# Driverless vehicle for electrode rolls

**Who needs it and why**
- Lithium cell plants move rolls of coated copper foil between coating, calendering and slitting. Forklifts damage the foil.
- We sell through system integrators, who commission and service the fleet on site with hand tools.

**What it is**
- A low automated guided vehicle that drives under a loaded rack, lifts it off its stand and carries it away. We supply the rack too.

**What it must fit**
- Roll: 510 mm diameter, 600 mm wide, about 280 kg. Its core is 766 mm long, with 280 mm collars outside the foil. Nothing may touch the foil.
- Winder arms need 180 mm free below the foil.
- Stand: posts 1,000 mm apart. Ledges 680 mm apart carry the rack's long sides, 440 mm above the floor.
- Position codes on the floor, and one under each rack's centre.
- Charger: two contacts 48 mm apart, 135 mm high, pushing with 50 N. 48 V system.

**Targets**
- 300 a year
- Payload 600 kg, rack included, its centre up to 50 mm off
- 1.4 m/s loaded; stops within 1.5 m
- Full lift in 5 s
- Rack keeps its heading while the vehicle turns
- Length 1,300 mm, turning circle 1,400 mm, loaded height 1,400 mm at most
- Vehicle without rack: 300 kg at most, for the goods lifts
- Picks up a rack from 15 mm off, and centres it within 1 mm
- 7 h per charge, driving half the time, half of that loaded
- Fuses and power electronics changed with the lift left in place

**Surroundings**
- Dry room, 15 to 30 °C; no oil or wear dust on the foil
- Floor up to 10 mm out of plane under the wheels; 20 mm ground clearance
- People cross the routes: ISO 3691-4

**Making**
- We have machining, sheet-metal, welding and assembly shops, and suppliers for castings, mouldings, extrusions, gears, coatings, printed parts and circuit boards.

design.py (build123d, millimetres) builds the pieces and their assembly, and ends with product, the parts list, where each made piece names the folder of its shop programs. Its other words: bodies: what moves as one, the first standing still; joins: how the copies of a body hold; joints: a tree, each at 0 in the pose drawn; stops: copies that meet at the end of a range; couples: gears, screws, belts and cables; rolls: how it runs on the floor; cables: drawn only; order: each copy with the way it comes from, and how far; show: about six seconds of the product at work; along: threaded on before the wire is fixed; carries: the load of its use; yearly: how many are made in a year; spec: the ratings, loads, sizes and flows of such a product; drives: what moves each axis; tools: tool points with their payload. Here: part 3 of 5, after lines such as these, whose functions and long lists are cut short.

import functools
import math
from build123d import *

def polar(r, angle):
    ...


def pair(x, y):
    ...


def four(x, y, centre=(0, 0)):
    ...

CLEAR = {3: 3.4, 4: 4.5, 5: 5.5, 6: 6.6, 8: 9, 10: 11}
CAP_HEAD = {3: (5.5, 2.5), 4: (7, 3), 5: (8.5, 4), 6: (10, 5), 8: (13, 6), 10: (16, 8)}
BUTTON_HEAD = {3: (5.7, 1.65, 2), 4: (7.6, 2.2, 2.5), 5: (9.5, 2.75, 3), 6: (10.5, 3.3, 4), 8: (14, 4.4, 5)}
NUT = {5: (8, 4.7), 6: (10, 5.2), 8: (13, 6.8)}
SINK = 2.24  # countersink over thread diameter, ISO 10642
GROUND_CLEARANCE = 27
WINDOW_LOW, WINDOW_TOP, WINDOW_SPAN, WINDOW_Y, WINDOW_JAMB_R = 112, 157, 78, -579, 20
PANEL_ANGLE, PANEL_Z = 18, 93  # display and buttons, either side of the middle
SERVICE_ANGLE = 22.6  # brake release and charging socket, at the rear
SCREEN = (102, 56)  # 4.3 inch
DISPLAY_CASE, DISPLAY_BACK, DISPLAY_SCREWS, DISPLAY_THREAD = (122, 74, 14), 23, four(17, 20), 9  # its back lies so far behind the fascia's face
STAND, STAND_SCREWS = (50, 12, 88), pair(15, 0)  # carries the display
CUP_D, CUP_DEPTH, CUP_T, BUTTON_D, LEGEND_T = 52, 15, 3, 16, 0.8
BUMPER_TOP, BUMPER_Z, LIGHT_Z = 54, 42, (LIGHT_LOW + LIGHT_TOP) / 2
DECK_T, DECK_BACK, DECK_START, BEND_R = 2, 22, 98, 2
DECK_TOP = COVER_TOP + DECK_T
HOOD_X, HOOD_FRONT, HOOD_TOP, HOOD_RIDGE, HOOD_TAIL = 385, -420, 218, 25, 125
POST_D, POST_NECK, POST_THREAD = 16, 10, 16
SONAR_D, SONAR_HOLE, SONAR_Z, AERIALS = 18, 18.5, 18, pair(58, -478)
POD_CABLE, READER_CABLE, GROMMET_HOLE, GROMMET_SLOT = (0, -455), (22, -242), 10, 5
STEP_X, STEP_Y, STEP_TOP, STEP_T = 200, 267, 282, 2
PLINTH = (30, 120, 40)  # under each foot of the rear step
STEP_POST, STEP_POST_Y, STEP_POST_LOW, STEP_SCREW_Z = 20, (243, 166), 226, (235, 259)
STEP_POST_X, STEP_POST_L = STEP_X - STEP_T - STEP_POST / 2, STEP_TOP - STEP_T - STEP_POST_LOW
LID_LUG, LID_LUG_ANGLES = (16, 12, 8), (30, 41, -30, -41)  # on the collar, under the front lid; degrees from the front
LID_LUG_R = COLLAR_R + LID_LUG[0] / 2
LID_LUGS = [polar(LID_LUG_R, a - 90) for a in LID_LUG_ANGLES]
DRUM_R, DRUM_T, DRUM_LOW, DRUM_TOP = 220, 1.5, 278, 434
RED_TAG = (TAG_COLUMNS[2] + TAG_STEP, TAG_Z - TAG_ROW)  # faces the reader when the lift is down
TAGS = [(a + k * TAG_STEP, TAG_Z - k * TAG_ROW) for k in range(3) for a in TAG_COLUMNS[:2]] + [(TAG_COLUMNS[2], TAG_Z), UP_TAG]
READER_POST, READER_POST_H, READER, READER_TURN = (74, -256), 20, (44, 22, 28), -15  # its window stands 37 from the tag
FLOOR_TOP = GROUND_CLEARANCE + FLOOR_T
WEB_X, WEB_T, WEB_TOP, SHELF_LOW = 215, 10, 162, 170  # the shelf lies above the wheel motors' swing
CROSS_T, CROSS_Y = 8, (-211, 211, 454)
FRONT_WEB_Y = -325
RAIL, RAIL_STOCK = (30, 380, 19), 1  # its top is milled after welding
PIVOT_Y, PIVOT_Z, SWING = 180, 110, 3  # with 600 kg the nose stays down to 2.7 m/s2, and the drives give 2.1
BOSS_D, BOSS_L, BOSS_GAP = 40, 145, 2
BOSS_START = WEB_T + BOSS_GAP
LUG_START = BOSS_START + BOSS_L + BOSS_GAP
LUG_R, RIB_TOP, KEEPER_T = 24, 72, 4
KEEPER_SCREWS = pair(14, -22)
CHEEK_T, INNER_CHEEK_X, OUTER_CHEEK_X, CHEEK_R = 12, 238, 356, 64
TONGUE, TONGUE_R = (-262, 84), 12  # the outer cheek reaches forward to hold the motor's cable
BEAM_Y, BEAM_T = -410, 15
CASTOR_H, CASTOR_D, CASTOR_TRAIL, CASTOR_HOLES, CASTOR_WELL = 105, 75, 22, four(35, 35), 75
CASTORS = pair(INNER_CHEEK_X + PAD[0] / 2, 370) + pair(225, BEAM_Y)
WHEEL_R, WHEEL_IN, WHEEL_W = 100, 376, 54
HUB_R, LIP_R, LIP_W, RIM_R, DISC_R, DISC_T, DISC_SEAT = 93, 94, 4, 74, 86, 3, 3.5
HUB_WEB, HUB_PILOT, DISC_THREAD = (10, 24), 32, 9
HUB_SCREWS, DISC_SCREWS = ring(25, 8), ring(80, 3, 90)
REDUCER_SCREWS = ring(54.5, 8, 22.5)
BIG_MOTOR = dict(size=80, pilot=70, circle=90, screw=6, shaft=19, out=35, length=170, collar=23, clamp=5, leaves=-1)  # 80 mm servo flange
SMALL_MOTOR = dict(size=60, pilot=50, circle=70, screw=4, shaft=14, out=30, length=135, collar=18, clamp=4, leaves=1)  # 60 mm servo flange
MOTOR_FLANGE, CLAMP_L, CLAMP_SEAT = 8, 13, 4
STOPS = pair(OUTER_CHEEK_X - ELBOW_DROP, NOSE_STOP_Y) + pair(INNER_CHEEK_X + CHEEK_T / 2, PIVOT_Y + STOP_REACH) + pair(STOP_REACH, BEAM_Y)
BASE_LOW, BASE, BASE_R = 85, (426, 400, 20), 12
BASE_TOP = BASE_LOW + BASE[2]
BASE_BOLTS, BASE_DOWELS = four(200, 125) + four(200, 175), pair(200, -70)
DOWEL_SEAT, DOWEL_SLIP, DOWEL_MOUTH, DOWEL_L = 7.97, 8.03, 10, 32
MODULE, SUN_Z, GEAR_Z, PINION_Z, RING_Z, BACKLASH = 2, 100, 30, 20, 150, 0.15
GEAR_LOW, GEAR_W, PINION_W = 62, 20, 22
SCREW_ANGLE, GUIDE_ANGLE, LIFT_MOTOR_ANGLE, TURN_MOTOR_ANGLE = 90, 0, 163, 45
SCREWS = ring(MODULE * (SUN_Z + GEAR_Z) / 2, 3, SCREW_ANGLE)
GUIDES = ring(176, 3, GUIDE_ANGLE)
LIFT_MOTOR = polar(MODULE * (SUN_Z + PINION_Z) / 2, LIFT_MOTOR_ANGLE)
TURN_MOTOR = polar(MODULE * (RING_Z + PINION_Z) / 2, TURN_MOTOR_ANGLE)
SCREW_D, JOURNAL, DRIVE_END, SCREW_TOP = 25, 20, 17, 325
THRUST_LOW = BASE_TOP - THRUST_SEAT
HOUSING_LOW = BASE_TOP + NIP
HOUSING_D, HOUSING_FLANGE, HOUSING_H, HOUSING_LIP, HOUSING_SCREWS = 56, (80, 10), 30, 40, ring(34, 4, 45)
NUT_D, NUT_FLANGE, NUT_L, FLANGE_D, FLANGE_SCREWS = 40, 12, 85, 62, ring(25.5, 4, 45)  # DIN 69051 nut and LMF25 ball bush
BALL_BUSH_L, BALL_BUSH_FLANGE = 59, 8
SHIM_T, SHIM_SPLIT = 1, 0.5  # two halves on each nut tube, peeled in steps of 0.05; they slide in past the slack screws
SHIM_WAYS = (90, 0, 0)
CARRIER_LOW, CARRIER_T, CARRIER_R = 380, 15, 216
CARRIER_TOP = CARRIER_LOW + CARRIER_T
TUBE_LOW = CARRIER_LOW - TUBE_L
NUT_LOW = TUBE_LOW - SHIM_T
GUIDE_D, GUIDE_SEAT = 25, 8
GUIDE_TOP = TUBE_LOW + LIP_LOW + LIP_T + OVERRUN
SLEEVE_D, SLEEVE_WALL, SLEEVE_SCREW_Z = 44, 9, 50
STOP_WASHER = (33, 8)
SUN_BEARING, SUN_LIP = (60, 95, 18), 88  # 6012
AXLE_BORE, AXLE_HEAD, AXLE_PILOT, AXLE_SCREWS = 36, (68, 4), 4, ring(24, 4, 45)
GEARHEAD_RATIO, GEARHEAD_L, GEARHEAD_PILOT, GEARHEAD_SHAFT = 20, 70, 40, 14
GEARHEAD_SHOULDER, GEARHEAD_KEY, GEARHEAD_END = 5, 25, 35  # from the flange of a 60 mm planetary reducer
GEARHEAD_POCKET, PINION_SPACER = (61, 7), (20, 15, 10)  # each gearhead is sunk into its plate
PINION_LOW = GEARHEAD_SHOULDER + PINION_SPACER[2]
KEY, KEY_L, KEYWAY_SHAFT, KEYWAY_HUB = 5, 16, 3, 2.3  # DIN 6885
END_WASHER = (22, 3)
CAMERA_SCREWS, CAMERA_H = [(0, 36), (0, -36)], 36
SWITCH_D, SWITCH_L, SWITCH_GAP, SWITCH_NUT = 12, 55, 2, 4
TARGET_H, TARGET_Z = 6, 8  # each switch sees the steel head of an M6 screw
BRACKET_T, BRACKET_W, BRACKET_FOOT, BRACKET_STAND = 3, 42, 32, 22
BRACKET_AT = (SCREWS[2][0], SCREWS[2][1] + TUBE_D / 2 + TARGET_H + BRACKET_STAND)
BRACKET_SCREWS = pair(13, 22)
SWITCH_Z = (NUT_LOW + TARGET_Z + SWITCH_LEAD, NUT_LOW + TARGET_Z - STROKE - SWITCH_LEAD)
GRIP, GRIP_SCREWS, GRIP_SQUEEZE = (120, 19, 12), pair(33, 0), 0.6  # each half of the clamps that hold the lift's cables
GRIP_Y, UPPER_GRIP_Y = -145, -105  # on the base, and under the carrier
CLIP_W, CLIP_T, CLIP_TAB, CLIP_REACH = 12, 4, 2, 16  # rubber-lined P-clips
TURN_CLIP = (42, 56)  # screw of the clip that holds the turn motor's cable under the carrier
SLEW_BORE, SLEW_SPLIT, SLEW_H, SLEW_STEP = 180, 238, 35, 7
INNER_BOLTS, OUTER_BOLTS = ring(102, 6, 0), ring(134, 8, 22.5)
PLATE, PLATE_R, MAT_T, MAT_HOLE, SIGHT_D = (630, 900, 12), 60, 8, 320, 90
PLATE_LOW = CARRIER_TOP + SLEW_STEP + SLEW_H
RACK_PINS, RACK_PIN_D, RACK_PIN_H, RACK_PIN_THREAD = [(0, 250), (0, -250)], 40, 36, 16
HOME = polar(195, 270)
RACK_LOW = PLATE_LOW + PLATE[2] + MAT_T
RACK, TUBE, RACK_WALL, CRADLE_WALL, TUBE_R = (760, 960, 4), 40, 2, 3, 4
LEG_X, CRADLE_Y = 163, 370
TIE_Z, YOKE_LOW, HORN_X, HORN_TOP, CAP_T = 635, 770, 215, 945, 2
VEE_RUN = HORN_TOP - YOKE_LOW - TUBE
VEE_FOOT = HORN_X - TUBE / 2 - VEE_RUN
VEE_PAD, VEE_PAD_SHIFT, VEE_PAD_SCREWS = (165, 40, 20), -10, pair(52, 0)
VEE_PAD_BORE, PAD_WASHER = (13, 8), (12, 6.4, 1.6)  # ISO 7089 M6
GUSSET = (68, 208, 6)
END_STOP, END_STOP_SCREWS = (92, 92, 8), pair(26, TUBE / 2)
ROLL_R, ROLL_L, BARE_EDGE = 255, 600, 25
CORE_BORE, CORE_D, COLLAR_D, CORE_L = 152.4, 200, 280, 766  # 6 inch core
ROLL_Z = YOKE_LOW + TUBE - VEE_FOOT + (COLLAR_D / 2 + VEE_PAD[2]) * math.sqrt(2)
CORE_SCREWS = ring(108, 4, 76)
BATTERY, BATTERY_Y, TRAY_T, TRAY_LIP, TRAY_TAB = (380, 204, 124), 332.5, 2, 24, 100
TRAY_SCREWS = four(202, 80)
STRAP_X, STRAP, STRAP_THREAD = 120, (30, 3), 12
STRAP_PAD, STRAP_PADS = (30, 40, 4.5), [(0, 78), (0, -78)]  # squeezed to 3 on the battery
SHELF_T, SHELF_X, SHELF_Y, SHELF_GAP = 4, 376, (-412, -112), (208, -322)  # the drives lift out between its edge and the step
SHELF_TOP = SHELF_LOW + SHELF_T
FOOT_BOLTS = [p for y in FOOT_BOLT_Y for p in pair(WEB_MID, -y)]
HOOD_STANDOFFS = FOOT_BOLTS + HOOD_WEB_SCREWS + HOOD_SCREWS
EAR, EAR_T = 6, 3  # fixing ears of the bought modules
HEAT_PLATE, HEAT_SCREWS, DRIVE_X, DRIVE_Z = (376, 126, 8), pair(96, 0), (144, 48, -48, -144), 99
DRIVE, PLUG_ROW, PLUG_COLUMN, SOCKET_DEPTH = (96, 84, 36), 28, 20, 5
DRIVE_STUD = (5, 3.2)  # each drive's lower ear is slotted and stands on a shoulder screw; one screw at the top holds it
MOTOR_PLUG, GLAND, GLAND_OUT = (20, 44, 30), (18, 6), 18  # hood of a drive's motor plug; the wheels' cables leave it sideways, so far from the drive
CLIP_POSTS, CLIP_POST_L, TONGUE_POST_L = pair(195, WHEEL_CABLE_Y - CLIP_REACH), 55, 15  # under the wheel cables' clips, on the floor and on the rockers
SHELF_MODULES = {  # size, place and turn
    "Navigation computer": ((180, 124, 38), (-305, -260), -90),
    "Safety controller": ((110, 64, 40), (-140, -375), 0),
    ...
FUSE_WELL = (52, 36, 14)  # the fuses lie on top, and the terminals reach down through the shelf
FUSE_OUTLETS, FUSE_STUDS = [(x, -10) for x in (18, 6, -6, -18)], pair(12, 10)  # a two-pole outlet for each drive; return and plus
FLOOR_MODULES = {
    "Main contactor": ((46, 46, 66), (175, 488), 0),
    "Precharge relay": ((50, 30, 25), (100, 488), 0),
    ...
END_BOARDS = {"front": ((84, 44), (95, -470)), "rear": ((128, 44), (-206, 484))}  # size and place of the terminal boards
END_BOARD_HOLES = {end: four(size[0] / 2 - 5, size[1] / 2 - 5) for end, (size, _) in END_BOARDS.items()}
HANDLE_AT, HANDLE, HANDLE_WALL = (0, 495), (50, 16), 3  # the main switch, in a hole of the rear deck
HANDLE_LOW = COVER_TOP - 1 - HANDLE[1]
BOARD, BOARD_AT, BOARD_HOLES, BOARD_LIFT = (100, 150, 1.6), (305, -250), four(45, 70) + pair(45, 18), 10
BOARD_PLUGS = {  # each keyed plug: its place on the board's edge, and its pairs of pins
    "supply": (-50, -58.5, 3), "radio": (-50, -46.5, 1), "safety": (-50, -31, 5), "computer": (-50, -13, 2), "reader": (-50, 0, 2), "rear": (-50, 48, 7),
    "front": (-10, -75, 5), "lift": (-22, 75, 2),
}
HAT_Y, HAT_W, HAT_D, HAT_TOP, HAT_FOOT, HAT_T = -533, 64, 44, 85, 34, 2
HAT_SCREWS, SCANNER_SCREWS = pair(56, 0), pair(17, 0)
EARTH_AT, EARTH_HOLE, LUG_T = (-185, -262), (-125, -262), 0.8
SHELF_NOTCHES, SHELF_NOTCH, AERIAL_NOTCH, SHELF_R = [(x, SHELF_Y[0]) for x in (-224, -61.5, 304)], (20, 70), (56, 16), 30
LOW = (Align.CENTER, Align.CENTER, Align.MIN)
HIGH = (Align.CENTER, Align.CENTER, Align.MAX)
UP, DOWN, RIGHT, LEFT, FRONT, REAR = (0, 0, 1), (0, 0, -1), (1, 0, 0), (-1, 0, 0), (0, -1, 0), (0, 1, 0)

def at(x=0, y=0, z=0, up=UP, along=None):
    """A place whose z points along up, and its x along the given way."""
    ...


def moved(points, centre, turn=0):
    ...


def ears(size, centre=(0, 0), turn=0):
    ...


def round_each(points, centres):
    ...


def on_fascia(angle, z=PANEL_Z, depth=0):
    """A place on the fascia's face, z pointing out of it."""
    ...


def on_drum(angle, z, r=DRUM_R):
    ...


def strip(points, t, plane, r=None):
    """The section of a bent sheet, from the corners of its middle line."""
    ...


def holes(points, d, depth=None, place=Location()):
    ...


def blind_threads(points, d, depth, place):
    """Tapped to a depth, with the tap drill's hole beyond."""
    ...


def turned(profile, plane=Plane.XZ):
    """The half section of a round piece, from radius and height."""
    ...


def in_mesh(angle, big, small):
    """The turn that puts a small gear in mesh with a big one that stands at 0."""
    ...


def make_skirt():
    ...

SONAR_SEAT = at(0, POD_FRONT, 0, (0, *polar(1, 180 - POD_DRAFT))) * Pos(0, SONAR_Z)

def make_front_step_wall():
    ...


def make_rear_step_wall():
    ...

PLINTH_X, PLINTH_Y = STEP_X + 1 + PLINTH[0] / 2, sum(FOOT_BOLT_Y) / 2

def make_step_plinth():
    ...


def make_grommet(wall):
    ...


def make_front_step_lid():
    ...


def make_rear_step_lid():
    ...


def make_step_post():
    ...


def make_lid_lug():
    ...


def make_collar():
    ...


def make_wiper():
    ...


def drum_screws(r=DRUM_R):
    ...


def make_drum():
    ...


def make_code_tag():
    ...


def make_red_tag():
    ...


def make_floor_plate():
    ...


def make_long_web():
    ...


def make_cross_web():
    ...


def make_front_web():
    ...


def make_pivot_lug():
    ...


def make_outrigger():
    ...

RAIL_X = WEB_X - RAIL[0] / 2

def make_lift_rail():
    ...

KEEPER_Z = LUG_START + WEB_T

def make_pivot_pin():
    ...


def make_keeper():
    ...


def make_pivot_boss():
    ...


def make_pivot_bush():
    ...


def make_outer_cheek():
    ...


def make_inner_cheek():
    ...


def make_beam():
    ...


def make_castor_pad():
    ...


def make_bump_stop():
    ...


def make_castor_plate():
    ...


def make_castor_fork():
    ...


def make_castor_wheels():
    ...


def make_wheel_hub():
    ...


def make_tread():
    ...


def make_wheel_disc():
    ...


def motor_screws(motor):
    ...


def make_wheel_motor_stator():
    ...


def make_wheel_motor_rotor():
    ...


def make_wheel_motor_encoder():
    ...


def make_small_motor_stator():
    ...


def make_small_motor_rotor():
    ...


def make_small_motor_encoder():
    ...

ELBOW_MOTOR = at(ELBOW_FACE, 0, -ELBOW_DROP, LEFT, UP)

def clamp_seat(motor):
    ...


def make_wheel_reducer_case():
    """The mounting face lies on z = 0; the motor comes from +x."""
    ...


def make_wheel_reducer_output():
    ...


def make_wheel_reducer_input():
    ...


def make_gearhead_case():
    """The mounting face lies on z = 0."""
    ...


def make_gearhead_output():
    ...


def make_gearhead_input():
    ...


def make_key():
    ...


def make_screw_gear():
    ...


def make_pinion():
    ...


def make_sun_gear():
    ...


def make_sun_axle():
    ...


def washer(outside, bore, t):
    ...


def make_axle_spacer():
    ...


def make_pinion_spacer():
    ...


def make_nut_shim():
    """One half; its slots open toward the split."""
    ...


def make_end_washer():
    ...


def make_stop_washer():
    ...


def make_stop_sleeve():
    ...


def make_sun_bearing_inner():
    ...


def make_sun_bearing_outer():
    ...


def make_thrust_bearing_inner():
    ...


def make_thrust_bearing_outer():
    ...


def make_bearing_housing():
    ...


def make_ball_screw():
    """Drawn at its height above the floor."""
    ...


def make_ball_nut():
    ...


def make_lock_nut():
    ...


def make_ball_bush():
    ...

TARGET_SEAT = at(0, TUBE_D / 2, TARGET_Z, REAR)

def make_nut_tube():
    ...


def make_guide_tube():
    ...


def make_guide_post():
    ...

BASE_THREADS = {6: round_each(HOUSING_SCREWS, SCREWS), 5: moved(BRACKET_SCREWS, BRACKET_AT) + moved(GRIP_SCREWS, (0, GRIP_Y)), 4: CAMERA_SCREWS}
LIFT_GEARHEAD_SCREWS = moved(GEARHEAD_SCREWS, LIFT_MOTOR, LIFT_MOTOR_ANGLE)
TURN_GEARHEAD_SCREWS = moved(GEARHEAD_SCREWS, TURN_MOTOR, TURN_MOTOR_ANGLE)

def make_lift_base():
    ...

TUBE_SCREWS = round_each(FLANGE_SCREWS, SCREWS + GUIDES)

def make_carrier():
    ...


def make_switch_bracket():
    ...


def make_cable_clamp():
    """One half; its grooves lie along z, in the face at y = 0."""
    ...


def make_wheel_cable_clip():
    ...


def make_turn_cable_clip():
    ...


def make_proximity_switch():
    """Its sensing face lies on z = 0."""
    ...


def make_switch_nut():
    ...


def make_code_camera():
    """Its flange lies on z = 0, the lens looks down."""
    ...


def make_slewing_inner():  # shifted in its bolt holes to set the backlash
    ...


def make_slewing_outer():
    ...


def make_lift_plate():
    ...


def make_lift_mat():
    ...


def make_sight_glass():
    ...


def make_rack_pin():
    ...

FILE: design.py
def make_gusset():
    with BuildPart() as gusset:
        with BuildSketch():
            Polygon((0, 0), (GUSSET[0], 0), (GUSSET[0], 5), (4, GUSSET[1]), (0, GUSSET[1]), align=None)
        extrude(amount=GUSSET[2])
    return gusset.part


def make_vee_pad():
    with BuildPart() as pad:
        Box(*VEE_PAD, align=LOW)
        with Locations(*[(x, y, VEE_PAD[2]) for x, y in VEE_PAD_SCREWS]):
            CounterBoreHole(CLEAR[6] / 2, VEE_PAD_BORE[0] / 2, VEE_PAD_BORE[1])
    return pad.part


def make_end_stop():
    with BuildPart() as stop:
        with BuildSketch() as outline:
            Rectangle(*END_STOP[:2], align=(Align.CENTER, Align.MIN))
            fillet(outline.vertices().group_by(Axis.Y)[-1], 12)
        extrude(amount=END_STOP[2])
        holes(END_STOP_SCREWS, CLEAR[8])
    return stop.part


# ---------------------------------------------------------------- the load

CORE_FACES = [at(z=CORE_L / 2), at(z=-CORE_L / 2, up=DOWN, along=LEFT)]


def make_roll_core():
    bore, collar, end = CORE_BORE / 2, COLLAR_D / 2, CORE_L / 2
    half = [(CORE_D / 2, ROLL_L / 2), (collar, ROLL_L / 2), (collar, end - 4), (collar - 4, end), (bore + 4, end), (bore, end - 4)]
    with BuildPart() as core:
        revolve(turned(half + [(r, -z) for r, z in half[::-1]]), Axis.Z)
        for place in CORE_FACES:
            holes(CORE_SCREWS, 20, 11, place)
    return core.part


def make_core_screw():
    with BuildPart() as head:
        Cylinder(8, 10, align=LOW)
        with BuildSketch(Plane.XY.offset(10)):
            RegularPolygon(4, 6, major_radius=False)
        extrude(amount=-6, mode=Mode.SUBTRACT)
    return head.part


def make_foil():
    with BuildPart() as foil:
        Cylinder(ROLL_R - 1, ROLL_L)
        Hole(CORE_D / 2)
    return foil.part


def make_foil_coating():
    with BuildPart() as coating:
        Cylinder(ROLL_R + 1, ROLL_L - 2 * BARE_EDGE)
        Hole(ROLL_R - 1)
    return coating.part


# ---------------------------------------------------------------- electrics


def make_battery():
    with BuildPart() as pack:
        Box(*BATTERY, align=LOW)
        fillet(pack.edges().filter_by(Axis.Z), 6)
        for x in (70, -70):  # power socket and data socket, sunk in the rear face
            with Locations((x, BATTERY[1] / 2, 72)):
                Box(44, 16, 24, mode=Mode.SUBTRACT)
        with Locations(*[(x, 0, BATTERY[2]) for x, _ in pair(160, 0)]):  # grips
            Box(26, 110, 30, mode=Mode.SUBTRACT)
    return pack.part


def make_battery_tray():
    m, y = TRAY_T / 2, BATTERY[1] / 2 + BEND_R + TRAY_T / 2
    section = strip([(-y, TRAY_LIP), (-y, m), (y, m), (y, TRAY_LIP)], TRAY_T, Plane.YZ)
    x = BATTERY[0] / 2 + BEND_R + m
    tabs = strip([(-x, TRAY_LIP), (-x, m), (x, m), (x, TRAY_LIP)], TRAY_T, Plane.XZ)
    with BuildPart() as tray:
        extrude(section, amount=WEB_X - 5, both=True)
        with Locations(*pair(WEB_X, 0)):  # bend reliefs beside the tabs
            Box(2 * (WEB_X - BATTERY[0] / 2 + TRAY_T), TRAY_TAB + 2 * TRAY_T, 2 * TRAY_LIP, mode=Mode.SUBTRACT)
        extrude(tabs, amount=TRAY_TAB / 2, both=True)
        holes(TRAY_SCREWS, CLEAR[5])
    return tray.part


STRAP_SPAN = CROSS_Y[2] - CROSS_Y[1]


def make_battery_strap():
    with BuildPart() as strap:
        with BuildSketch():
            RectangleRounded(STRAP[0], STRAP_SPAN + 18, 4)
        extrude(amount=STRAP[1])
        holes([(0, STRAP_SPAN / 2), (0, -STRAP_SPAN / 2)], CLEAR[5])
    return strap.part


def make_battery_pad():
    with BuildPart() as pad:
        Box(*STRAP_PAD, align=HIGH)
    return pad.part


def make_earth_lug():
    with BuildPart() as lug:
        with BuildSketch():
            Circle(4.75)
            Rectangle(9, 4, align=(Align.MIN, Align.CENTER))
        extrude(amount=LUG_T)
        with Locations(at(6.5, 0, 2.5, RIGHT)):  # crimp barrel
            Cylinder(2.5, 9.5, align=LOW)
        Hole(2.65)
    return lug.part


def module(size, fins=0, sockets=0, studs=0):
    """A bought unit in its case, with two ears."""
    length, width, height = size
    with BuildPart() as unit:
        Box(length, width, height, align=LOW)
        fillet(unit.edges().filter_by(Axis.Z), 3)
        Box(length + 4 * EAR, width / 2, EAR_T, align=LOW)
        holes(ears(size), CLEAR[4])
        if fins:
            with Locations((0, 0, height)), GridLocations(0, width * 0.8 / fins, 1, fins):
                Box(length * 0.8, width * 0.4 / fins, 10, mode=Mode.SUBTRACT)
        if sockets:
            with Locations((0, width / 2, height / 2)), GridLocations(length * 0.8 / sockets, 0, sockets, 1):
                Box(length * 0.6 / sockets, 12, 11, mode=Mode.SUBTRACT)
        if studs:
            with Locations((0, 0, height)), GridLocations(length / 2, 0, studs, 1):
                Cylinder(4, 10, align=LOW)
    return unit.part


def make_servo_drive():
    with BuildPart() as drive:
        add(module(DRIVE))
        with Locations((0, 0, DRIVE[2])), GridLocations(2 * PLUG_ROW, 2 * PLUG_COLUMN, 2, 2):  # supply, inputs, and bus with safe torque off: in and out
            Box(18, 26, 2 * SOCKET_DEPTH, mode=Mode.SUBTRACT)
        with Locations((0, 0, DRIVE[2])):  # motor, brake and encoder
            Box(*MOTOR_PLUG[:2], 2 * SOCKET_DEPTH, mode=Mode.SUBTRACT)
        with BuildSketch():  # the lower ear's slot
            with Locations((-DRIVE[0] / 2 - 2 * EAR, 0)):
                SlotCenterToCenter(2 * EAR, DRIVE_STUD[0] + 0.2)
        extrude(amount=EAR_T, mode=Mode.SUBTRACT)
    return drive.part


def make_drive_stud():
    d, length = DRIVE_STUD
    with BuildPart() as stud:
        revolve(turned([(0, -6), (2, -6), (2, 0), (d / 2, 0), (d / 2, length), (4.5, length), (4.5, length + 3), (0, length + 3)]), Axis.Z)
        extrude(socket(length + 3, 2.5, 2), amount=2, mode=Mode.SUBTRACT)
    return stud.part


STRAIGHT_GLAND, ANGLED_GLAND = at(z=MOTOR_PLUG[2]), at(0, MOTOR_PLUG[1] / 2, GLAND_OUT, REAR)


def motor_hood(gland):
    """A drive's motor plug, from the drive's face at z = 0."""
    with BuildPart() as plug:
        with Locations((0, 0, -SOCKET_DEPTH)):
            Box(*MOTOR_PLUG[:2], MOTOR_PLUG[2] + SOCKET_DEPTH, align=LOW)
        with Locations(gland):
            Cylinder(GLAND[0] / 2, GLAND[1], align=LOW)
    return plug.part


def make_straight_plug():
    return motor_hood(STRAIGHT_GLAND)


def make_angled_plug():
    return motor_hood(ANGLED_GLAND)


def make_navigation_computer():
    return module(SHELF_MODULES["Navigation computer"][0], fins=10, sockets=6)


def make_safety_controller():
    return module(SHELF_MODULES["Safety controller"][0], sockets=5)


def make_radio():
    return module(SHELF_MODULES["Radio"][0], sockets=2)


def make_converter():
    return module(SHELF_MODULES["Converter"][0], fins=6, sockets=2)


def make_contactor():
    return module(FLOOR_MODULES["Main contactor"][0], studs=2)


def make_precharge_relay():
    return module(FLOOR_MODULES["Precharge relay"][0], studs=2)


def make_breaker():
    size, (x, y), _ = FLOOR_MODULES["Breaker"]
    with BuildPart() as breaker:
        add(module(size, studs=2))
        with Locations((HANDLE_AT[0] - x, HANDLE_AT[1] - y)):  # extension shaft
            Cylinder(4, HANDLE_LOW - FLOOR_TOP, align=LOW)
    return breaker.part


def make_breaker_handle():
    d, height = HANDLE
    with BuildPart() as handle:
        Cylinder(d / 2, height, align=LOW)
        holes([(0, 0)], d - 2 * HANDLE_WALL, height - HANDLE_WALL, at(z=height))
        Box(d - HANDLE_WALL, 2 * HANDLE_WALL, height, align=LOW)
        with Locations(at(d / 4, 0, height - 6, REAR)):  # for a padlock
            Hole(3, 2 * HANDLE_WALL)
    return handle.part


def make_fuse_block():
    under = -FUSE_WELL[2]
    with BuildPart() as block:
        add(module(SHELF_MODULES["Fuse block"][0]))
        with BuildSketch():
            RectangleRounded(*FUSE_WELL[:2], 3)
        extrude(amount=under)
        with Locations(*[(x, y, under) for x, y in FUSE_STUDS]):
            Cylinder(4, 10, align=HIGH)
        with Locations(*[(x, y, under) for x, y in FUSE_OUTLETS]):
            Box(7, 12, 2 * SOCKET_DEPTH, mode=Mode.SUBTRACT)
    return block.part


def make_socket_fuse():
    return module(FLOOR_MODULES["Socket fuse"][0], studs=2)


def make_converter_fuse():
    return module(FLOOR_MODULES["Converter fuse"][0], studs=2)


def make_speaker():
    return module(FLOOR_MODULES["Speaker"][0], sockets=1)


def end_board(end):
    with BuildPart() as board:
        Box(*END_BOARDS[end][0], BOARD[2], align=LOW)
        holes(END_BOARD_HOLES[end], 3.2)
    return board.part


def make_front_board():
    return end_board("front")


def make_rear_board():
    return end_board("rear")


HEAT_THREADS = {4: [p for x in DRIVE_X for p in ears(DRIVE, (x, 0), 90)], 6: HEAT_SCREWS}


def make_heat_plate():
    with BuildPart() as plate:
        with BuildSketch():
            RectangleRounded(*HEAT_PLATE[:2], 4)
        extrude(amount=HEAT_PLATE[2])
        for d, points in HEAT_THREADS.items():
            holes(points, d)
    return plate.part


SHELF_THREADS = {4: [p for unit in SHELF_MODULES.values() for p in ears(*unit)], 3: moved(BOARD_HOLES, BOARD_AT)}


def make_shelf():
    front, rear = SHELF_Y
    with BuildPart() as shelf:
        with BuildSketch():
            with Locations((0, front)):
                RectangleRounded(2 * SHELF_X, rear - front, SHELF_R, align=(Align.CENTER, Align.MIN))
            RectangleRounded(2 * SHELF_GAP[0], -2 * SHELF_GAP[1], 12, mode=Mode.SUBTRACT)
            with Locations(*SHELF_NOTCHES):
                RectangleRounded(*SHELF_NOTCH, 5, mode=Mode.SUBTRACT)
            with Locations((0, front)):
                RectangleRounded(*AERIAL_NOTCH, 3, mode=Mode.SUBTRACT)
            with Locations(SHELF_MODULES["Fuse block"][1]):
                RectangleRounded(FUSE_WELL[0] + 1, FUSE_WELL[1] + 1, 3, mode=Mode.SUBTRACT)
        extrude(amount=SHELF_T)
        holes(HOOD_STANDOFFS, CLEAR[6])
        for d, points in SHELF_THREADS.items():
            holes(points, d)
    return shelf.part


def plug_frame(name):
    """At the plug's mouth, z pointing out of the board's edge."""
    x, y, _ = BOARD_PLUGS[name]
    return at(x, y, 0, LEFT if x == -BOARD[0] / 2 else (0, math.copysign(1, y), 0))


def make_interface_board():
    with BuildPart() as board:
        Box(*BOARD, align=LOW)
        holes(BOARD_HOLES, 3.2)
        for name, (_, _, pairs) in BOARD_PLUGS.items():  # pegs of the plugs
            pegs = pair(1.5 * pairs - 3.65, 0) if pairs > 3 else [(0, 0)]
            holes([tuple((plug_frame(name) * Pos(x, 0, -4.6)).position)[:2] for x, _ in pegs], 3)
    return board.part


def make_sensor_bracket():
    m, x, top = HAT_T / 2, HAT_W / 2 - HAT_T / 2, HAT_TOP - FLOOR_TOP - HAT_T / 2
    section = strip([(-x - HAT_FOOT, m), (-x, m), (-x, top), (x, top), (x, m), (x + HAT_FOOT, m)], HAT_T, Plane.XZ)
    with BuildPart() as bracket:
        extrude(section, amount=HAT_D / 2, both=True)
        holes(HAT_SCREWS, CLEAR[5])
        holes(SCANNER_SCREWS, CLEAR[4])
    return bracket.part

def make_laser_scanner():
    with BuildPart() as scanner:
        with BuildSketch():
            RectangleRounded(50, 50, 5)
        extrude(amount=34)
        Cone(26, 22, 70, align=LOW)
        fillet(scanner.edges().sort_by(Axis.Z)[-1], 3)
        holes(SCANNER_SCREWS, 4, 8)
    return scanner.part


CONTACT, CONTACT_FOOT = (32, 26, 5), (38, 32, 1.5)
CONTACT_SEATS = [at(x, 3 - HAT_D / 2, (WINDOW_LOW + WINDOW_TOP) / 2 - HAT_TOP, FRONT) for x in (24, -24)]


def make_charge_block():
    sill = WINDOW_LOW + 3 - HAT_TOP
    contact = make_charge_contact()
    with BuildPart() as block:
        Box(50, HAT_D, sill, align=LOW)
        with Locations((0, 0, sill)):
            Box(96, HAT_D, WINDOW_TOP - WINDOW_LOW - 6, align=LOW)
        with Locations(*CONTACT_SEATS):
            add(contact, mode=Mode.SUBTRACT)
        holes(SCANNER_SCREWS, 4, 8)
    return block.part


def make_charge_contact():
    with BuildPart() as contact:
        Box(*CONTACT, align=LOW)
        Box(*CONTACT_FOOT, align=LOW)  # lies inside the block
    return contact.part


STAND_FACE = at(0, -STAND[1] / 2, PANEL_Z - FLOOR_TOP, FRONT)


def make_display_stand():
    with BuildPart() as stand:
        Box(*STAND, align=LOW)
        blind_threads(STAND_SCREWS, 6, POST_THREAD, at(up=DOWN))
        holes(DISPLAY_SCREWS, CLEAR[4], place=STAND_FACE)
    return stand.part


def make_display_case():
    """Its back lies on z = 0."""
    with BuildPart() as case:
        Box(*DISPLAY_CASE, align=LOW)
        fillet(case.edges().filter_by(Axis.Z), 3)
        Box(*SCREEN, DISPLAY_CASE[2] + 2, align=LOW)
        holes(DISPLAY_SCREWS, 4, DISPLAY_THREAD)
    return case.part


def make_display_glass():
    with BuildPart() as glass:
        with Locations((0, 0, DISPLAY_CASE[2] + 2)):
            Box(*SCREEN, 1, align=LOW)
    return glass.part


def make_button_body():
    with BuildPart() as body:
        Cylinder(10, 5, align=LOW)
        fillet(body.edges().sort_by(Axis.Z)[-1], 1)
        Cylinder(BUTTON_D / 2, 10, align=HIGH)
        with Locations((0, 0, -10)):
            Box(11, 11, 18, align=HIGH)  # contacts
    return body.part


def make_stop_head():
    with BuildPart() as head:
        with Locations((0, 0, 13)):
            Cylinder(15, 13, align=LOW)
        fillet(head.edges().sort_by(Axis.Z)[-1], 6)
        with Locations((0, 0, 5)):
            Cylinder(6.5, 8, align=LOW)
    return head.part


def make_start_head():
    with BuildPart() as head:
        with Locations((0, 0, 5)):
            Cylinder(8, 4, align=LOW)
    return head.part


def make_release_key():
    with BuildPart() as key:
        with Locations((0, 0, 5)):
            Cylinder(6, 2, align=LOW)
            Box(2, 14, 14, align=LOW)
    return key.part


def make_charge_socket():
    with BuildPart() as inlet:
        add(make_button_body())
        holes(four(2.5, 2.5), 2, 10, at(z=5))  # two for the charge, two for the pilot
    return inlet.part


def make_button_nut():
    return washer(20, BUTTON_D, 4)


def make_legend_ring():
    return washer(CUP_D - 10, BUTTON_D + 0.4, LEGEND_T)


def make_sonar():
    with BuildPart() as sonar:
        Cylinder(13, 3, align=LOW)
        chamfer(sonar.edges().sort_by(Axis.Z)[-1], 1)
        Cylinder(SONAR_D / 2, 40, align=HIGH)
        with Locations((0, 0, 3)):
            Cylinder(9, 4, mode=Mode.SUBTRACT)
    return sonar.part


def make_sonar_face():
    with BuildPart() as face:
        with Locations((0, 0, 1)):
            Cylinder(9, 1.5, align=LOW)
    return face.part


def make_sonar_nut():
    return washer(25, SONAR_D, 4)


def make_aerial():
    with BuildPart() as aerial:
        Cylinder(20, 12, align=LOW)
        fillet(aerial.edges().sort_by(Axis.Z)[-1], 5)
    return aerial.part


def make_tag_reader():
    """Its screw hole is the z axis."""
    with BuildPart() as reader:
        with Locations((8 - READER[0] / 2, 0, 0)):
            Box(*READER, align=LOW)
        fillet(reader.edges().filter_by(Axis.Y), 4)
        Hole(CLEAR[5] / 2)
        holes([(0, 0)], 14, 1, at(8 - READER[0] / 2, READER[1] / 2, READER[2] / 2, REAR))  # window
    return reader.part


# ---------------------------------------------------------------- standard parts


def socket(z, key, depth):
    with BuildSketch(Plane.XY.offset(z - depth)) as hexagon:
        RegularPolygon(key / 2, 6, major_radius=False)
    return hexagon.sketch


@functools.cache
def make_cap_screw(d, length):
    head, key = CAP_HEAD[d]
    with BuildPart() as screw:
        revolve(turned([(0, -length), (0.4 * d, -length), (d / 2, 0.1 * d - length), (d / 2, 0), (head / 2, 0), (head / 2, 0.9 * d), (head / 2 - 0.1 * d, d), (0, d)]), Axis.Z)
        extrude(socket(d, key, 0.55 * d), amount=d, mode=Mode.SUBTRACT)
    return screw.part


@functools.cache
def make_button_screw(d, length):
    head, height, key = BUTTON_HEAD[d]
    with BuildPart() as screw:
        with BuildSketch(Plane.XZ):
            with BuildLine():
                Polyline((0.7 * key, height), (0, height), (0, -length), (0.4 * d, -length), (d / 2, 0.1 * d - length), (d / 2, 0), (head / 2, 0), (head / 2, 0.15 * height))
                RadiusArc((head / 2, 0.15 * height), (0.7 * key, height), -0.6 * head)
            make_face()
        revolve(axis=Axis.Z)
        extrude(socket(height, key, 0.6 * height), amount=d, mode=Mode.SUBTRACT)
    return screw.part


@functools.cache
def make_sunk_screw(d, length):
    head = SINK * d / 2
    with BuildPart() as screw:
        revolve(turned([(0, -length), (0.4 * d, -length), (d / 2, 0.1 * d - length), (d / 2, d / 2 - head), (head, 0), (0, 0)]), Axis.Z)
        extrude(socket(0, {3: 2, 6: 4, 10: 6}[d], 0.4 * d), amount=d, mode=Mode.SUBTRACT)
    return screw.part


def make_set_screw():
    with BuildPart() as screw:
        Cylinder(2.5, 6, align=HIGH)
        chamfer(screw.edges().sort_by(Axis.Z)[0], 1)
        extrude(socket(0, 2.5, 2), amount=2, mode=Mode.SUBTRACT)
    return screw.part


def make_nut(d):
    flats, height = NUT[d]
    with BuildPart() as nut:
        extrude(socket(0, flats, 0), amount=height)
        Hole(d / 2)
    return nut.part


def make_stiff_nut():
    with BuildPart() as nut:  # ISO 7040 M8, with its nylon ring
        extrude(socket(0, NUT[8][0], 0), amount=NUT[8][1])
        Cone(6.5, 5.2, 9.2, align=LOW)
        Hole(4)
    return nut.part


STUD = {3: 6, 5: 8, 6: 12}


def make_standoff(d, length):
    with BuildPart() as standoff:
        extrude(socket(0, {3: 5.5, 5: 8, 6: 10}[d], 0), amount=length)
        Cylinder(d / 2, STUD[d], align=HIGH)
        holes([(0, 0)], d, 2.4 * d, at(z=length))
    return standoff.part


def make_dowel():
    with BuildPart() as dowel:
        Cylinder(4, DOWEL_L, align=LOW)
        chamfer(dowel.edges().filter_by(GeomType.CIRCLE), 0.8)
    return dowel.part


def make_diamond_dowel():
    """Its head bears only along y, so that the base can grow along x."""
    with BuildPart() as dowel:
        add(make_dowel())
        with BuildSketch(Plane.XY.offset(RAIL[2])):
            Circle(4)
            Polygon((3, 0), (0, 6), (-3, 0), (0, -6), align=None, mode=Mode.SUBTRACT)
        extrude(amount=DOWEL_L, mode=Mode.SUBTRACT)
    return dowel.part


def make_insert():
    with BuildPart() as insert:
        Cylinder(2.5, 8, align=HIGH)
        Hole(2)
    return insert.part


# ---------------------------------------------------------------- places

HALF_TURN = Rot(0, 0, 180)
ENDS = [Location(), HALF_TURN]  # front, rear
PIVOTS = [at(WEB_X, PIVOT_Y, PIVOT_Z, RIGHT), at(-WEB_X, PIVOT_Y, PIVOT_Z, LEFT, FRONT), at(0, FRONT_WEB_Y, PIVOT_Z, FRONT)]
REDUCERS = [at(s * OUTER_CHEEK_X, 0, WHEEL_R, (s, 0, 0), FRONT) for s in (1, -1)]
WHEEL_MOTORS = [place * ELBOW_MOTOR for place in REDUCERS]
HUBS = [place * Pos(0, 0, WHEEL_IN - OUTER_CHEEK_X) for place in REDUCERS]
SCREW_TURNS = [at(x, y, 0, UP, (*polar(1, in_mesh(SCREW_ANGLE + 120 * k, SUN_Z, GEAR_Z)), 0)) for k, (x, y) in enumerate(SCREWS)]
SMALL_DRIVES = [(LIFT_MOTOR, BASE_TOP - GEARHEAD_POCKET[1], DOWN, LIFT_MOTOR_ANGLE, SUN_Z), (TURN_MOTOR, CARRIER_LOW + GEARHEAD_POCKET[1], UP, TURN_MOTOR_ANGLE, RING_Z)]  # lift, turntable
GEARHEADS = [at(*p, z, way, (*polar(1, angle + 180), 0)) for p, z, way, angle, _ in SMALL_DRIVES]
PINIONS = [at(*p, z, way, (*polar(1, in_mesh(angle, big, PINION_Z)), 0)) for p, z, way, angle, big in SMALL_DRIVES]
SMALL_MOTORS = [place * Pos(0, 0, -GEARHEAD_L) for place in GEARHEADS]
CLAMPS = [place * clamp_seat(BIG_MOTOR) for place in WHEEL_MOTORS] + [place * clamp_seat(SMALL_MOTOR) for place in SMALL_MOTORS]
GEAR_ENDS = [place * at(z=GEAR_LOW, up=DOWN) for place in SCREW_TURNS] + [place * Pos(0, 0, PINION_LOW + PINION_W) for place in PINIONS]
KEYS = [place * at(DRIVE_END / 2 - KEYWAY_SHAFT, 0, GEAR_LOW + GEAR_W / 2, RIGHT, UP) for place in SCREW_TURNS]
KEYS += [place * at(GEARHEAD_SHAFT / 2 - KEYWAY_SHAFT, 0, GEARHEAD_KEY, RIGHT, UP) for place in PINIONS]
CAMERAS = [at(z=BASE_TOP), at(z=CARRIER_LOW, up=DOWN)]
HOME_FACE = PLATE_LOW - TARGET_H - SWITCH_GAP
SWITCHES = [at(BRACKET_AT[0], BRACKET_AT[1] - BRACKET_STAND + SWITCH_GAP, z, FRONT) for z in SWITCH_Z] + [at(*HOME, HOME_FACE)]
SWITCH_NUTS = [place for z in SWITCH_Z for place in (at(*BRACKET_AT, z, FRONT), at(BRACKET_AT[0], BRACKET_AT[1] + BRACKET_T, z, REAR))] + [at(*HOME, CARRIER_TOP), at(*HOME, CARRIER_LOW, DOWN)]
LIGHTS = [end * place for end in ENDS for place in (at(z=LIGHT_Z), at(z=LIGHT_Z, up=DOWN, along=LEFT))]
BUTTONS = [on_fascia(PANEL_ANGLE)] + [HALF_TURN * on_fascia(s * a) for a in (PANEL_ANGLE, SERVICE_ANGLE) for s in (1, -1)]  # front stop, rear stop, start, brake release, charging socket
BUTTON_SEATS = [place * Pos(0, 0, lift - CUP_DEPTH) for place, lift in zip(BUTTONS, (LEGEND_T, LEGEND_T, 0, 0, 0))]
STEP_POSTS = [end * at(s * STEP_POST_X, -y, 0, UP, (s, 0, 0)) for end in ENDS for s in (1, -1) for y in STEP_POST_Y]
DISPLAY_AT = on_fascia(-PANEL_ANGLE, depth=DISPLAY_BACK)
STRAPS = [at(x, y, WEB_TOP) for x, y in pair(STRAP_X, BATTERY_Y)]
GRIPS = [at(0, GRIP_Y, BASE_TOP), at(0, UPPER_GRIP_Y, CARRIER_LOW, DOWN)]
SHIMS = [at(x, y, CARRIER_LOW - SHIM_T, UP, (*polar(1, way + turn), 0)) for (x, y), way in zip(SCREWS, SHIM_WAYS) for turn in (0, 180)]
TONGUE_POSTS = [at(s * OUTER_CHEEK_X, *TONGUE, (-s, 0, 0), (0, -s, 0)) for s in (1, -1)]
WHEEL_CLIPS = [at(x, y, FLOOR_TOP + CLIP_POST_L) for x, y in CLIP_POSTS] + [place * Pos(0, 0, TONGUE_POST_L) for place in TONGUE_POSTS]
CLIPS = [*WHEEL_CLIPS, at(*TURN_CLIP, CARRIER_LOW, DOWN, LEFT)]
SONAR = Pos(0, 0, DECK_TOP) * SONAR_SEAT
READER_AT = at(*READER_POST, STEP_TOP + READER_POST_H, UP, (*polar(1, READER_TURN), 0))
HEAT_AT = at(0, FRONT_WEB_Y, DRIVE_Z, REAR, LEFT)
DRIVES = [HEAT_AT * Pos(-x, 0, HEAT_PLATE[2]) * Rot(0, 0, 90) for x in DRIVE_X]
MOTOR_PLUGS = [place * Pos(0, 0, DRIVE[2]) * Rot(0, 0, turn) for place, turn in zip(DRIVES, (0, 0, 0, 180))]
END_BOARD_AT = {end: at(*centre, FLOOR_TOP + BOARD_LIFT) for end, (_, centre) in END_BOARDS.items()}
HATS = [end * Pos(0, HAT_Y, 0) for end in ENDS]
CRADLES = [end * Pos(0, -CRADLE_Y, 0) for end in ENDS]
LEGS = [cradle * Pos(x, 0, 0) for cradle in CRADLES for x in (LEG_X, -LEG_X)]
HORNS = [cradle * Pos(x, 0, 0) for cradle in CRADLES for x in (HORN_X, -HORN_X)]
VEE_AT = at(VEE_FOOT + VEE_RUN / 2, 0, HORN_TOP - VEE_RUN / 2, REAR, (1, 0, 1)) * Pos(0, TUBE / 2, 0)
VEES = [cradle * side * VEE_AT for cradle in CRADLES for side in ENDS]
VEE_PADS = [place * at(VEE_PAD_SHIFT, -TUBE / 2, 0, FRONT) for place in VEES]
END_STOPS = [cradle * at(0, -TUBE / 2, YOKE_LOW, FRONT) for cradle in CRADLES]
RACK_Z = RACK_LOW + TUBE / 2
ROLL_AT = at(0, 0, ROLL_Z, FRONT)
CORE_ENDS = [ROLL_AT * face for face in CORE_FACES]


def on(places, points=((0, 0),), z=0, up=UP):
    """The points of a pattern on each of the places."""
    return [place * at(x, y, z, up) for place in places for x, y in points]


def spots(points, z, up=UP):
    return [at(x, y, z, up) for x, y in points]


def put(piece, places):
    return [place * piece for place in places]


def unit_at(name):
    _, centre, turn = {**SHELF_MODULES, **FLOOR_MODULES}[name]
    return Pos(*centre, SHELF_TOP if name in SHELF_MODULES else FLOOR_TOP) * Rot(0, 0, turn)


if __name__ == "__main__":
    cap, button, sunk = make_cap_screw, make_button_screw, make_sunk_screw
    assembly = Compound(children=[
        at(z=GROUND_CLEARANCE) * make_floor_plate(),  # Floor plate-1
        *put(make_long_web(), [at(x, up=RIGHT) for x in (WEB_X, -WEB_X - WEB_T)]),  # Long web
        *put(make_cross_web(), [at(y=y + CROSS_T / 2, up=FRONT) for y in CROSS_Y]),  # Cross web
        at(y=FRONT_WEB_Y, up=FRONT) * make_front_web(),  # Front web-1
        *put(make_pivot_lug(), on(PIVOTS, z=LUG_START)),  # Pivot lug
        *put(make_outrigger(), [place * at(WEB_T / 2, FLOOR_TOP - PIVOT_Z, WEB_T, LEFT, UP) for place in PIVOTS]),  # Outrigger
        *put(make_lift_rail(), on(ENDS, [(RAIL_X, 0)], BASE_LOW)),  # Lift rail
        *put(make_skirt(), ENDS),  # Skirt
        *put(make_bump_stop(), spots(STOPS, FLOOR_TOP)),  # Bump stop
        *put(make_pivot_pin(), PIVOTS),  # Pivot pin
        *put(make_keeper(), on(PIVOTS, z=KEEPER_Z)),  # Keeper
        *put(cap(5, 12), on(PIVOTS, KEEPER_SCREWS, KEEPER_Z + KEEPER_T)),  # Keeper screw
        *put(make_pivot_boss(), on(PIVOTS, z=BOSS_START)),  # Pivot boss
        *put(make_pivot_bush(), on(PIVOTS, z=BOSS_START + BOSS_L) + on(PIVOTS, z=BOSS_START, up=DOWN)),  # Pivot bush
        *put(make_outer_cheek(), [at(x, up=RIGHT) for x in (OUTER_CHEEK_X, -OUTER_CHEEK_X - CHEEK_T)]),  # Outer cheek
        *put(make_inner_cheek(), [at(x, up=RIGHT) for x in (INNER_CHEEK_X, -INNER_CHEEK_X - CHEEK_T)]),  # Inner cheek
        at(y=BEAM_Y + BEAM_T / 2, up=FRONT) * make_beam(),  # Beam-1
        *put(make_castor_pad(), spots(CASTORS, CASTOR_H)),  # Castor pad
        *put(make_castor_plate(), spots(CASTORS, CASTOR_H)),  # Castor plate
        *put(make_castor_fork(), spots(CASTORS, CASTOR_H)),  # Castor fork
        *put(make_castor_wheels(), spots(moved(CASTORS, (0, CASTOR_TRAIL)), CASTOR_D / 2, RIGHT)),  # Castor wheels
        *put(cap(8, 16), spots(round_each(CASTOR_HOLES, CASTORS), CASTOR_H - 5, DOWN)),  # Castor screw
        *put(make_wheel_reducer_case(), REDUCERS),  # Wheel reducer case
        *put(make_wheel_reducer_output(), REDUCERS),  # Wheel reducer output
        *put(make_wheel_reducer_input(), WHEEL_MOTORS),  # Wheel reducer input
        *put(cap(6, 20), on(REDUCERS, REDUCER_SCREWS, CHEEK_T)),  # Reducer screw
        *put(make_wheel_motor_stator(), WHEEL_MOTORS),  # Wheel motor stator
        *put(make_wheel_motor_rotor(), WHEEL_MOTORS),  # Wheel motor rotor
        *put(make_wheel_motor_encoder(), WHEEL_MOTORS),  # Wheel motor encoder
        *put(cap(6, 20), on(WHEEL_MOTORS, motor_screws(BIG_MOTOR), -MOTOR_FLANGE, DOWN)),  # Wheel motor screw
        *put(cap(5, 16), CLAMPS[:2]),  # Wheel clamp screw
        *put(make_wheel_hub(), HUBS),  # Wheel hub
        *put(make_tread(), HUBS),  # Tread
        *put(cap(6, 25), on(HUBS, HUB_SCREWS, HUB_WEB[1])),  # Hub screw
        *put(make_wheel_disc(), on(HUBS, z=WHEEL_W - DISC_SEAT)),  # Wheel disc
        *put(sunk(3, 10), on(HUBS, DISC_SCREWS, WHEEL_W - DISC_SEAT + DISC_T)),  # Disc screw
        at(z=BASE_LOW) * make_lift_base(),  # Lift base-1
        *put(cap(10, 35), spots(BASE_BOLTS, BASE_TOP)),  # Base bolt
        at(*BASE_DOWELS[0], BASE_LOW - RAIL[2]) * make_dowel(),  # Base dowel-1
        at(*BASE_DOWELS[1], BASE_LOW - RAIL[2]) * make_diamond_dowel(),  # Diamond dowel-1
        *put(make_thrust_bearing_outer(), spots(SCREWS, THRUST_LOW)),  # Thrust bearing outer
        *put(make_thrust_bearing_inner(), spots(SCREWS, THRUST_LOW)),  # Thrust bearing inner
        *put(make_bearing_housing(), spots(SCREWS, HOUSING_LOW)),  # Bearing housing
        *put(cap(6, 25), spots(BASE_THREADS[6], HOUSING_LOW + HOUSING_FLANGE[1])),  # Housing screw
        *put(make_ball_screw(), SCREW_TURNS),  # Ball screw
        *put(make_nut_shim(), SHIMS),  # Nut shim
        *put(make_ball_nut(), spots(SCREWS, NUT_LOW)),  # Ball nut
        *put(cap(6, 25), spots(round_each(FLANGE_SCREWS, SCREWS), NUT_LOW - NUT_FLANGE, DOWN)),  # Nut screw
        *put(make_lock_nut(), spots(SCREWS, THRUST_LOW)),  # Lock nut
        *put(make_screw_gear(), on(SCREW_TURNS, z=GEAR_LOW)),  # Screw gear
        *put(make_pinion_spacer(), on(PINIONS, z=GEARHEAD_SHOULDER)),  # Pinion spacer
        *put(make_pinion(), on(PINIONS, z=PINION_LOW)),  # Pinion
        *put(make_key(), KEYS),  # Key
        *put(make_end_washer(), GEAR_ENDS),  # End washer
        *put(cap(5, 12), on(GEAR_ENDS, z=END_WASHER[1])),  # End screw
        at(z=GEAR_LOW) * make_sun_gear(),  # Sun gear-1
        at(z=GEAR_LOW) * make_sun_bearing_outer(),  # Sun bearing outer-1
        at(z=GEAR_LOW) * make_sun_bearing_inner(),  # Sun bearing inner-1
        at(z=GEAR_LOW) * make_sun_axle(),  # Sun axle-1
        at(z=GEAR_LOW + SUN_BEARING[2]) * make_axle_spacer(),  # Axle spacer-1
        *put(cap(5, 20), spots(AXLE_SCREWS, BASE_TOP - 5.5)),  # Axle screw
        *put(make_gearhead_case(), GEARHEADS),  # Gearhead case
        *put(make_gearhead_output(), PINIONS),  # Gearhead output
        *put(make_gearhead_input(), SMALL_MOTORS),  # Gearhead input
        *put(cap(5, 16), spots(LIFT_GEARHEAD_SCREWS, BASE_LOW + 5.5, DOWN) + spots(TURN_GEARHEAD_SCREWS, CARRIER_TOP)),  # Gearhead screw
        *put(make_small_motor_stator(), SMALL_MOTORS),  # Small motor stator
        *put(make_small_motor_rotor(), SMALL_MOTORS),  # Small motor rotor
        *put(make_small_motor_encoder(), SMALL_MOTORS),  # Small motor encoder
        *put(cap(4, 16), on(SMALL_MOTORS, motor_screws(SMALL_MOTOR), -MOTOR_FLANGE, DOWN)),  # Small motor screw
        *put(cap(4, 12), CLAMPS[2:]),  # Small clamp screw
        *put(make_guide_post(), spots(GUIDES, BASE_TOP - GUIDE_SEAT)),  # Guide post
        *put(cap(10, 30), spots(GUIDES, BASE_LOW, DOWN)),  # Guide screw
        *put(make_stop_sleeve(), spots(GUIDES, BASE_TOP)),  # Stop sleeve
        *put(make_set_screw(), spots(moved(GUIDES, (0, -GUIDE_D / 2 - 6)), BASE_TOP + SLEEVE_SCREW_Z, FRONT)),  # Sleeve screw
        *put(make_stop_washer(), spots(GUIDES, GUIDE_TOP)),  # Stop washer
        *put(cap(8, 20), spots(GUIDES, GUIDE_TOP + STOP_WASHER[1])),  # Stop screw
        *put(make_ball_bush(), spots(GUIDES, TUBE_LOW)),  # Ball bush
        *put(cap(5, 12), spots(round_each(FLANGE_SCREWS, GUIDES), TUBE_LOW - BALL_BUSH_FLANGE + 5.1, DOWN)),  # Bush screw
        *put(make_nut_tube(), spots(SCREWS, NUT_LOW)),  # Nut tube
        *put(make_guide_tube(), spots(GUIDES, TUBE_LOW)),  # Guide tube
        *put(cap(6, 20), spots(TUBE_SCREWS, CARRIER_TOP - 6.5)),  # Tube screw
        at(z=CARRIER_LOW) * make_carrier(),  # Carrier-1
        at(*BRACKET_AT, BASE_TOP) * make_switch_bracket(),  # Switch bracket-1
        *put(cap(5, 12), spots(moved(BRACKET_SCREWS, BRACKET_AT), BASE_TOP + BRACKET_T)),  # Switch bracket screw
        at(*SCREWS[2], NUT_LOW) * TARGET_SEAT * cap(6, 10),  # Lift target-1
        *put(make_cable_clamp(), [place * at(0, 0, GRIP[1], way) for place in GRIPS for way in (REAR, FRONT)]),  # Cable clamp
        *put(washer(10, 5.3, 1), on(GRIPS, GRIP_SCREWS, 2 * GRIP[1])),  # Cable clamp washer
        *put(cap(5, 50), on(GRIPS, GRIP_SCREWS, 2 * GRIP[1] + 1)),  # Cable clamp screw
        *put(make_standoff(5, CLIP_POST_L), spots(CLIP_POSTS, FLOOR_TOP)),  # Clip post
        *put(make_standoff(5, TONGUE_POST_L), TONGUE_POSTS),  # Tongue post
        *put(make_wheel_cable_clip(), WHEEL_CLIPS),  # Wheel cable clip
        CLIPS[-1] * make_turn_cable_clip(),  # Turn cable clip-1
        *put(cap(5, 12), on(CLIPS, z=CLIP_TAB)),  # Clip screw
        *put(make_proximity_switch(), SWITCHES),  # Proximity switch
        *put(make_switch_nut(), SWITCH_NUTS),  # Switch nut
        *put(make_code_camera(), CAMERAS),  # Code camera
        *put(cap(4, 12), on(CAMERAS, CAMERA_SCREWS, EAR_T)),  # Camera screw
        at(z=CARRIER_TOP) * make_slewing_inner(),  # Slewing ring inner-1
        at(z=CARRIER_TOP + SLEW_STEP) * make_slewing_outer(),  # Slewing ring outer-1
        *put(cap(8, 40), spots(INNER_BOLTS, CARRIER_TOP + SLEW_H - 8.5)),  # Ring bolt
        at(z=PLATE_LOW) * make_lift_plate(),  # Lift plate-1
        *put(cap(8, 25), spots(OUTER_BOLTS, PLATE_LOW + PLATE[2])),  # Plate bolt
        at(*HOME, PLATE_LOW, DOWN) * cap(6, 10),  # Home target-1
        at(z=PLATE_LOW + PLATE[2]) * make_lift_mat(),  # Lift mat-1
        at(z=PLATE_LOW + PLATE[2]) * make_sight_glass(),  # Sight glass-1
        *put(make_rack_pin(), spots(RACK_PINS, PLATE_LOW + PLATE[2])),  # Rack pin
        *put(sunk(10, 25), spots(RACK_PINS, PLATE_LOW, DOWN)),  # Rack pin screw
        make_drum(),  # Drum-1
        *put(button(4, 10), drum_screws()),  # Drum screw
        *put(make_code_tag(), [on_drum(*tag) for tag in TAGS]),  # Code tag
        on_drum(*RED_TAG) * make_red_tag(),  # Red tag-1
        at(z=DECK_TOP) * make_collar(),  # Collar-1
        *put(make_lid_lug(), [Rot(0, 0, a - 90) * Pos(LID_LUG_R, 0, STEP_TOP - STEP_T) for a in LID_LUG_ANGLES]),  # Lid lug
        at(z=DRUM_LOW) * make_wiper(),  # Wiper-1
        make_front_step_wall(),  # Front step wall-1
        HALF_TURN * make_rear_step_wall(),  # Rear step wall-1
        at(z=STEP_TOP - STEP_T) * make_front_step_lid(),  # Front step lid-1
        HALF_TURN * at(z=STEP_TOP - STEP_T) * make_rear_step_lid(),  # Rear step lid-1
        *put(make_step_post(), on(STEP_POSTS, z=STEP_POST_LOW)),  # Step post
        *put(button(4, 10), [place * at(STEP_POST / 2 + STEP_T, 0, z, RIGHT) for place in STEP_POSTS for z in STEP_SCREW_Z]),  # Step screw
        *put(cap(4, 10), spots(LID_LUGS, STEP_TOP) + on(STEP_POSTS, z=STEP_TOP)),  # Lid screw
        *put(cap(6, 16), spots(FOOT_BOLTS, HOOD_TOP + STEP_T)),  # Foot bolt
        *put(make_step_plinth(), [at(s * PLINTH_X, PLINTH_Y, DECK_TOP, UP, (s, 0, 0)) for s in (1, -1)]),  # Step plinth
        *put(cap(6, 55), on([HALF_TURN], FOOT_BOLTS, DECK_TOP + PLINTH[2] + STEP_T)),  # Plinth bolt
        at(*READER_POST, STEP_TOP) * make_standoff(5, READER_POST_H),  # Reader post-1

        at(*READER_POST, STEP_TOP - STEP_T, DOWN) * make_nut(5),  # Reader nut-1
        at(*READER_CABLE, STEP_TOP - STEP_T) * make_grommet(STEP_T),  # Grommet-1
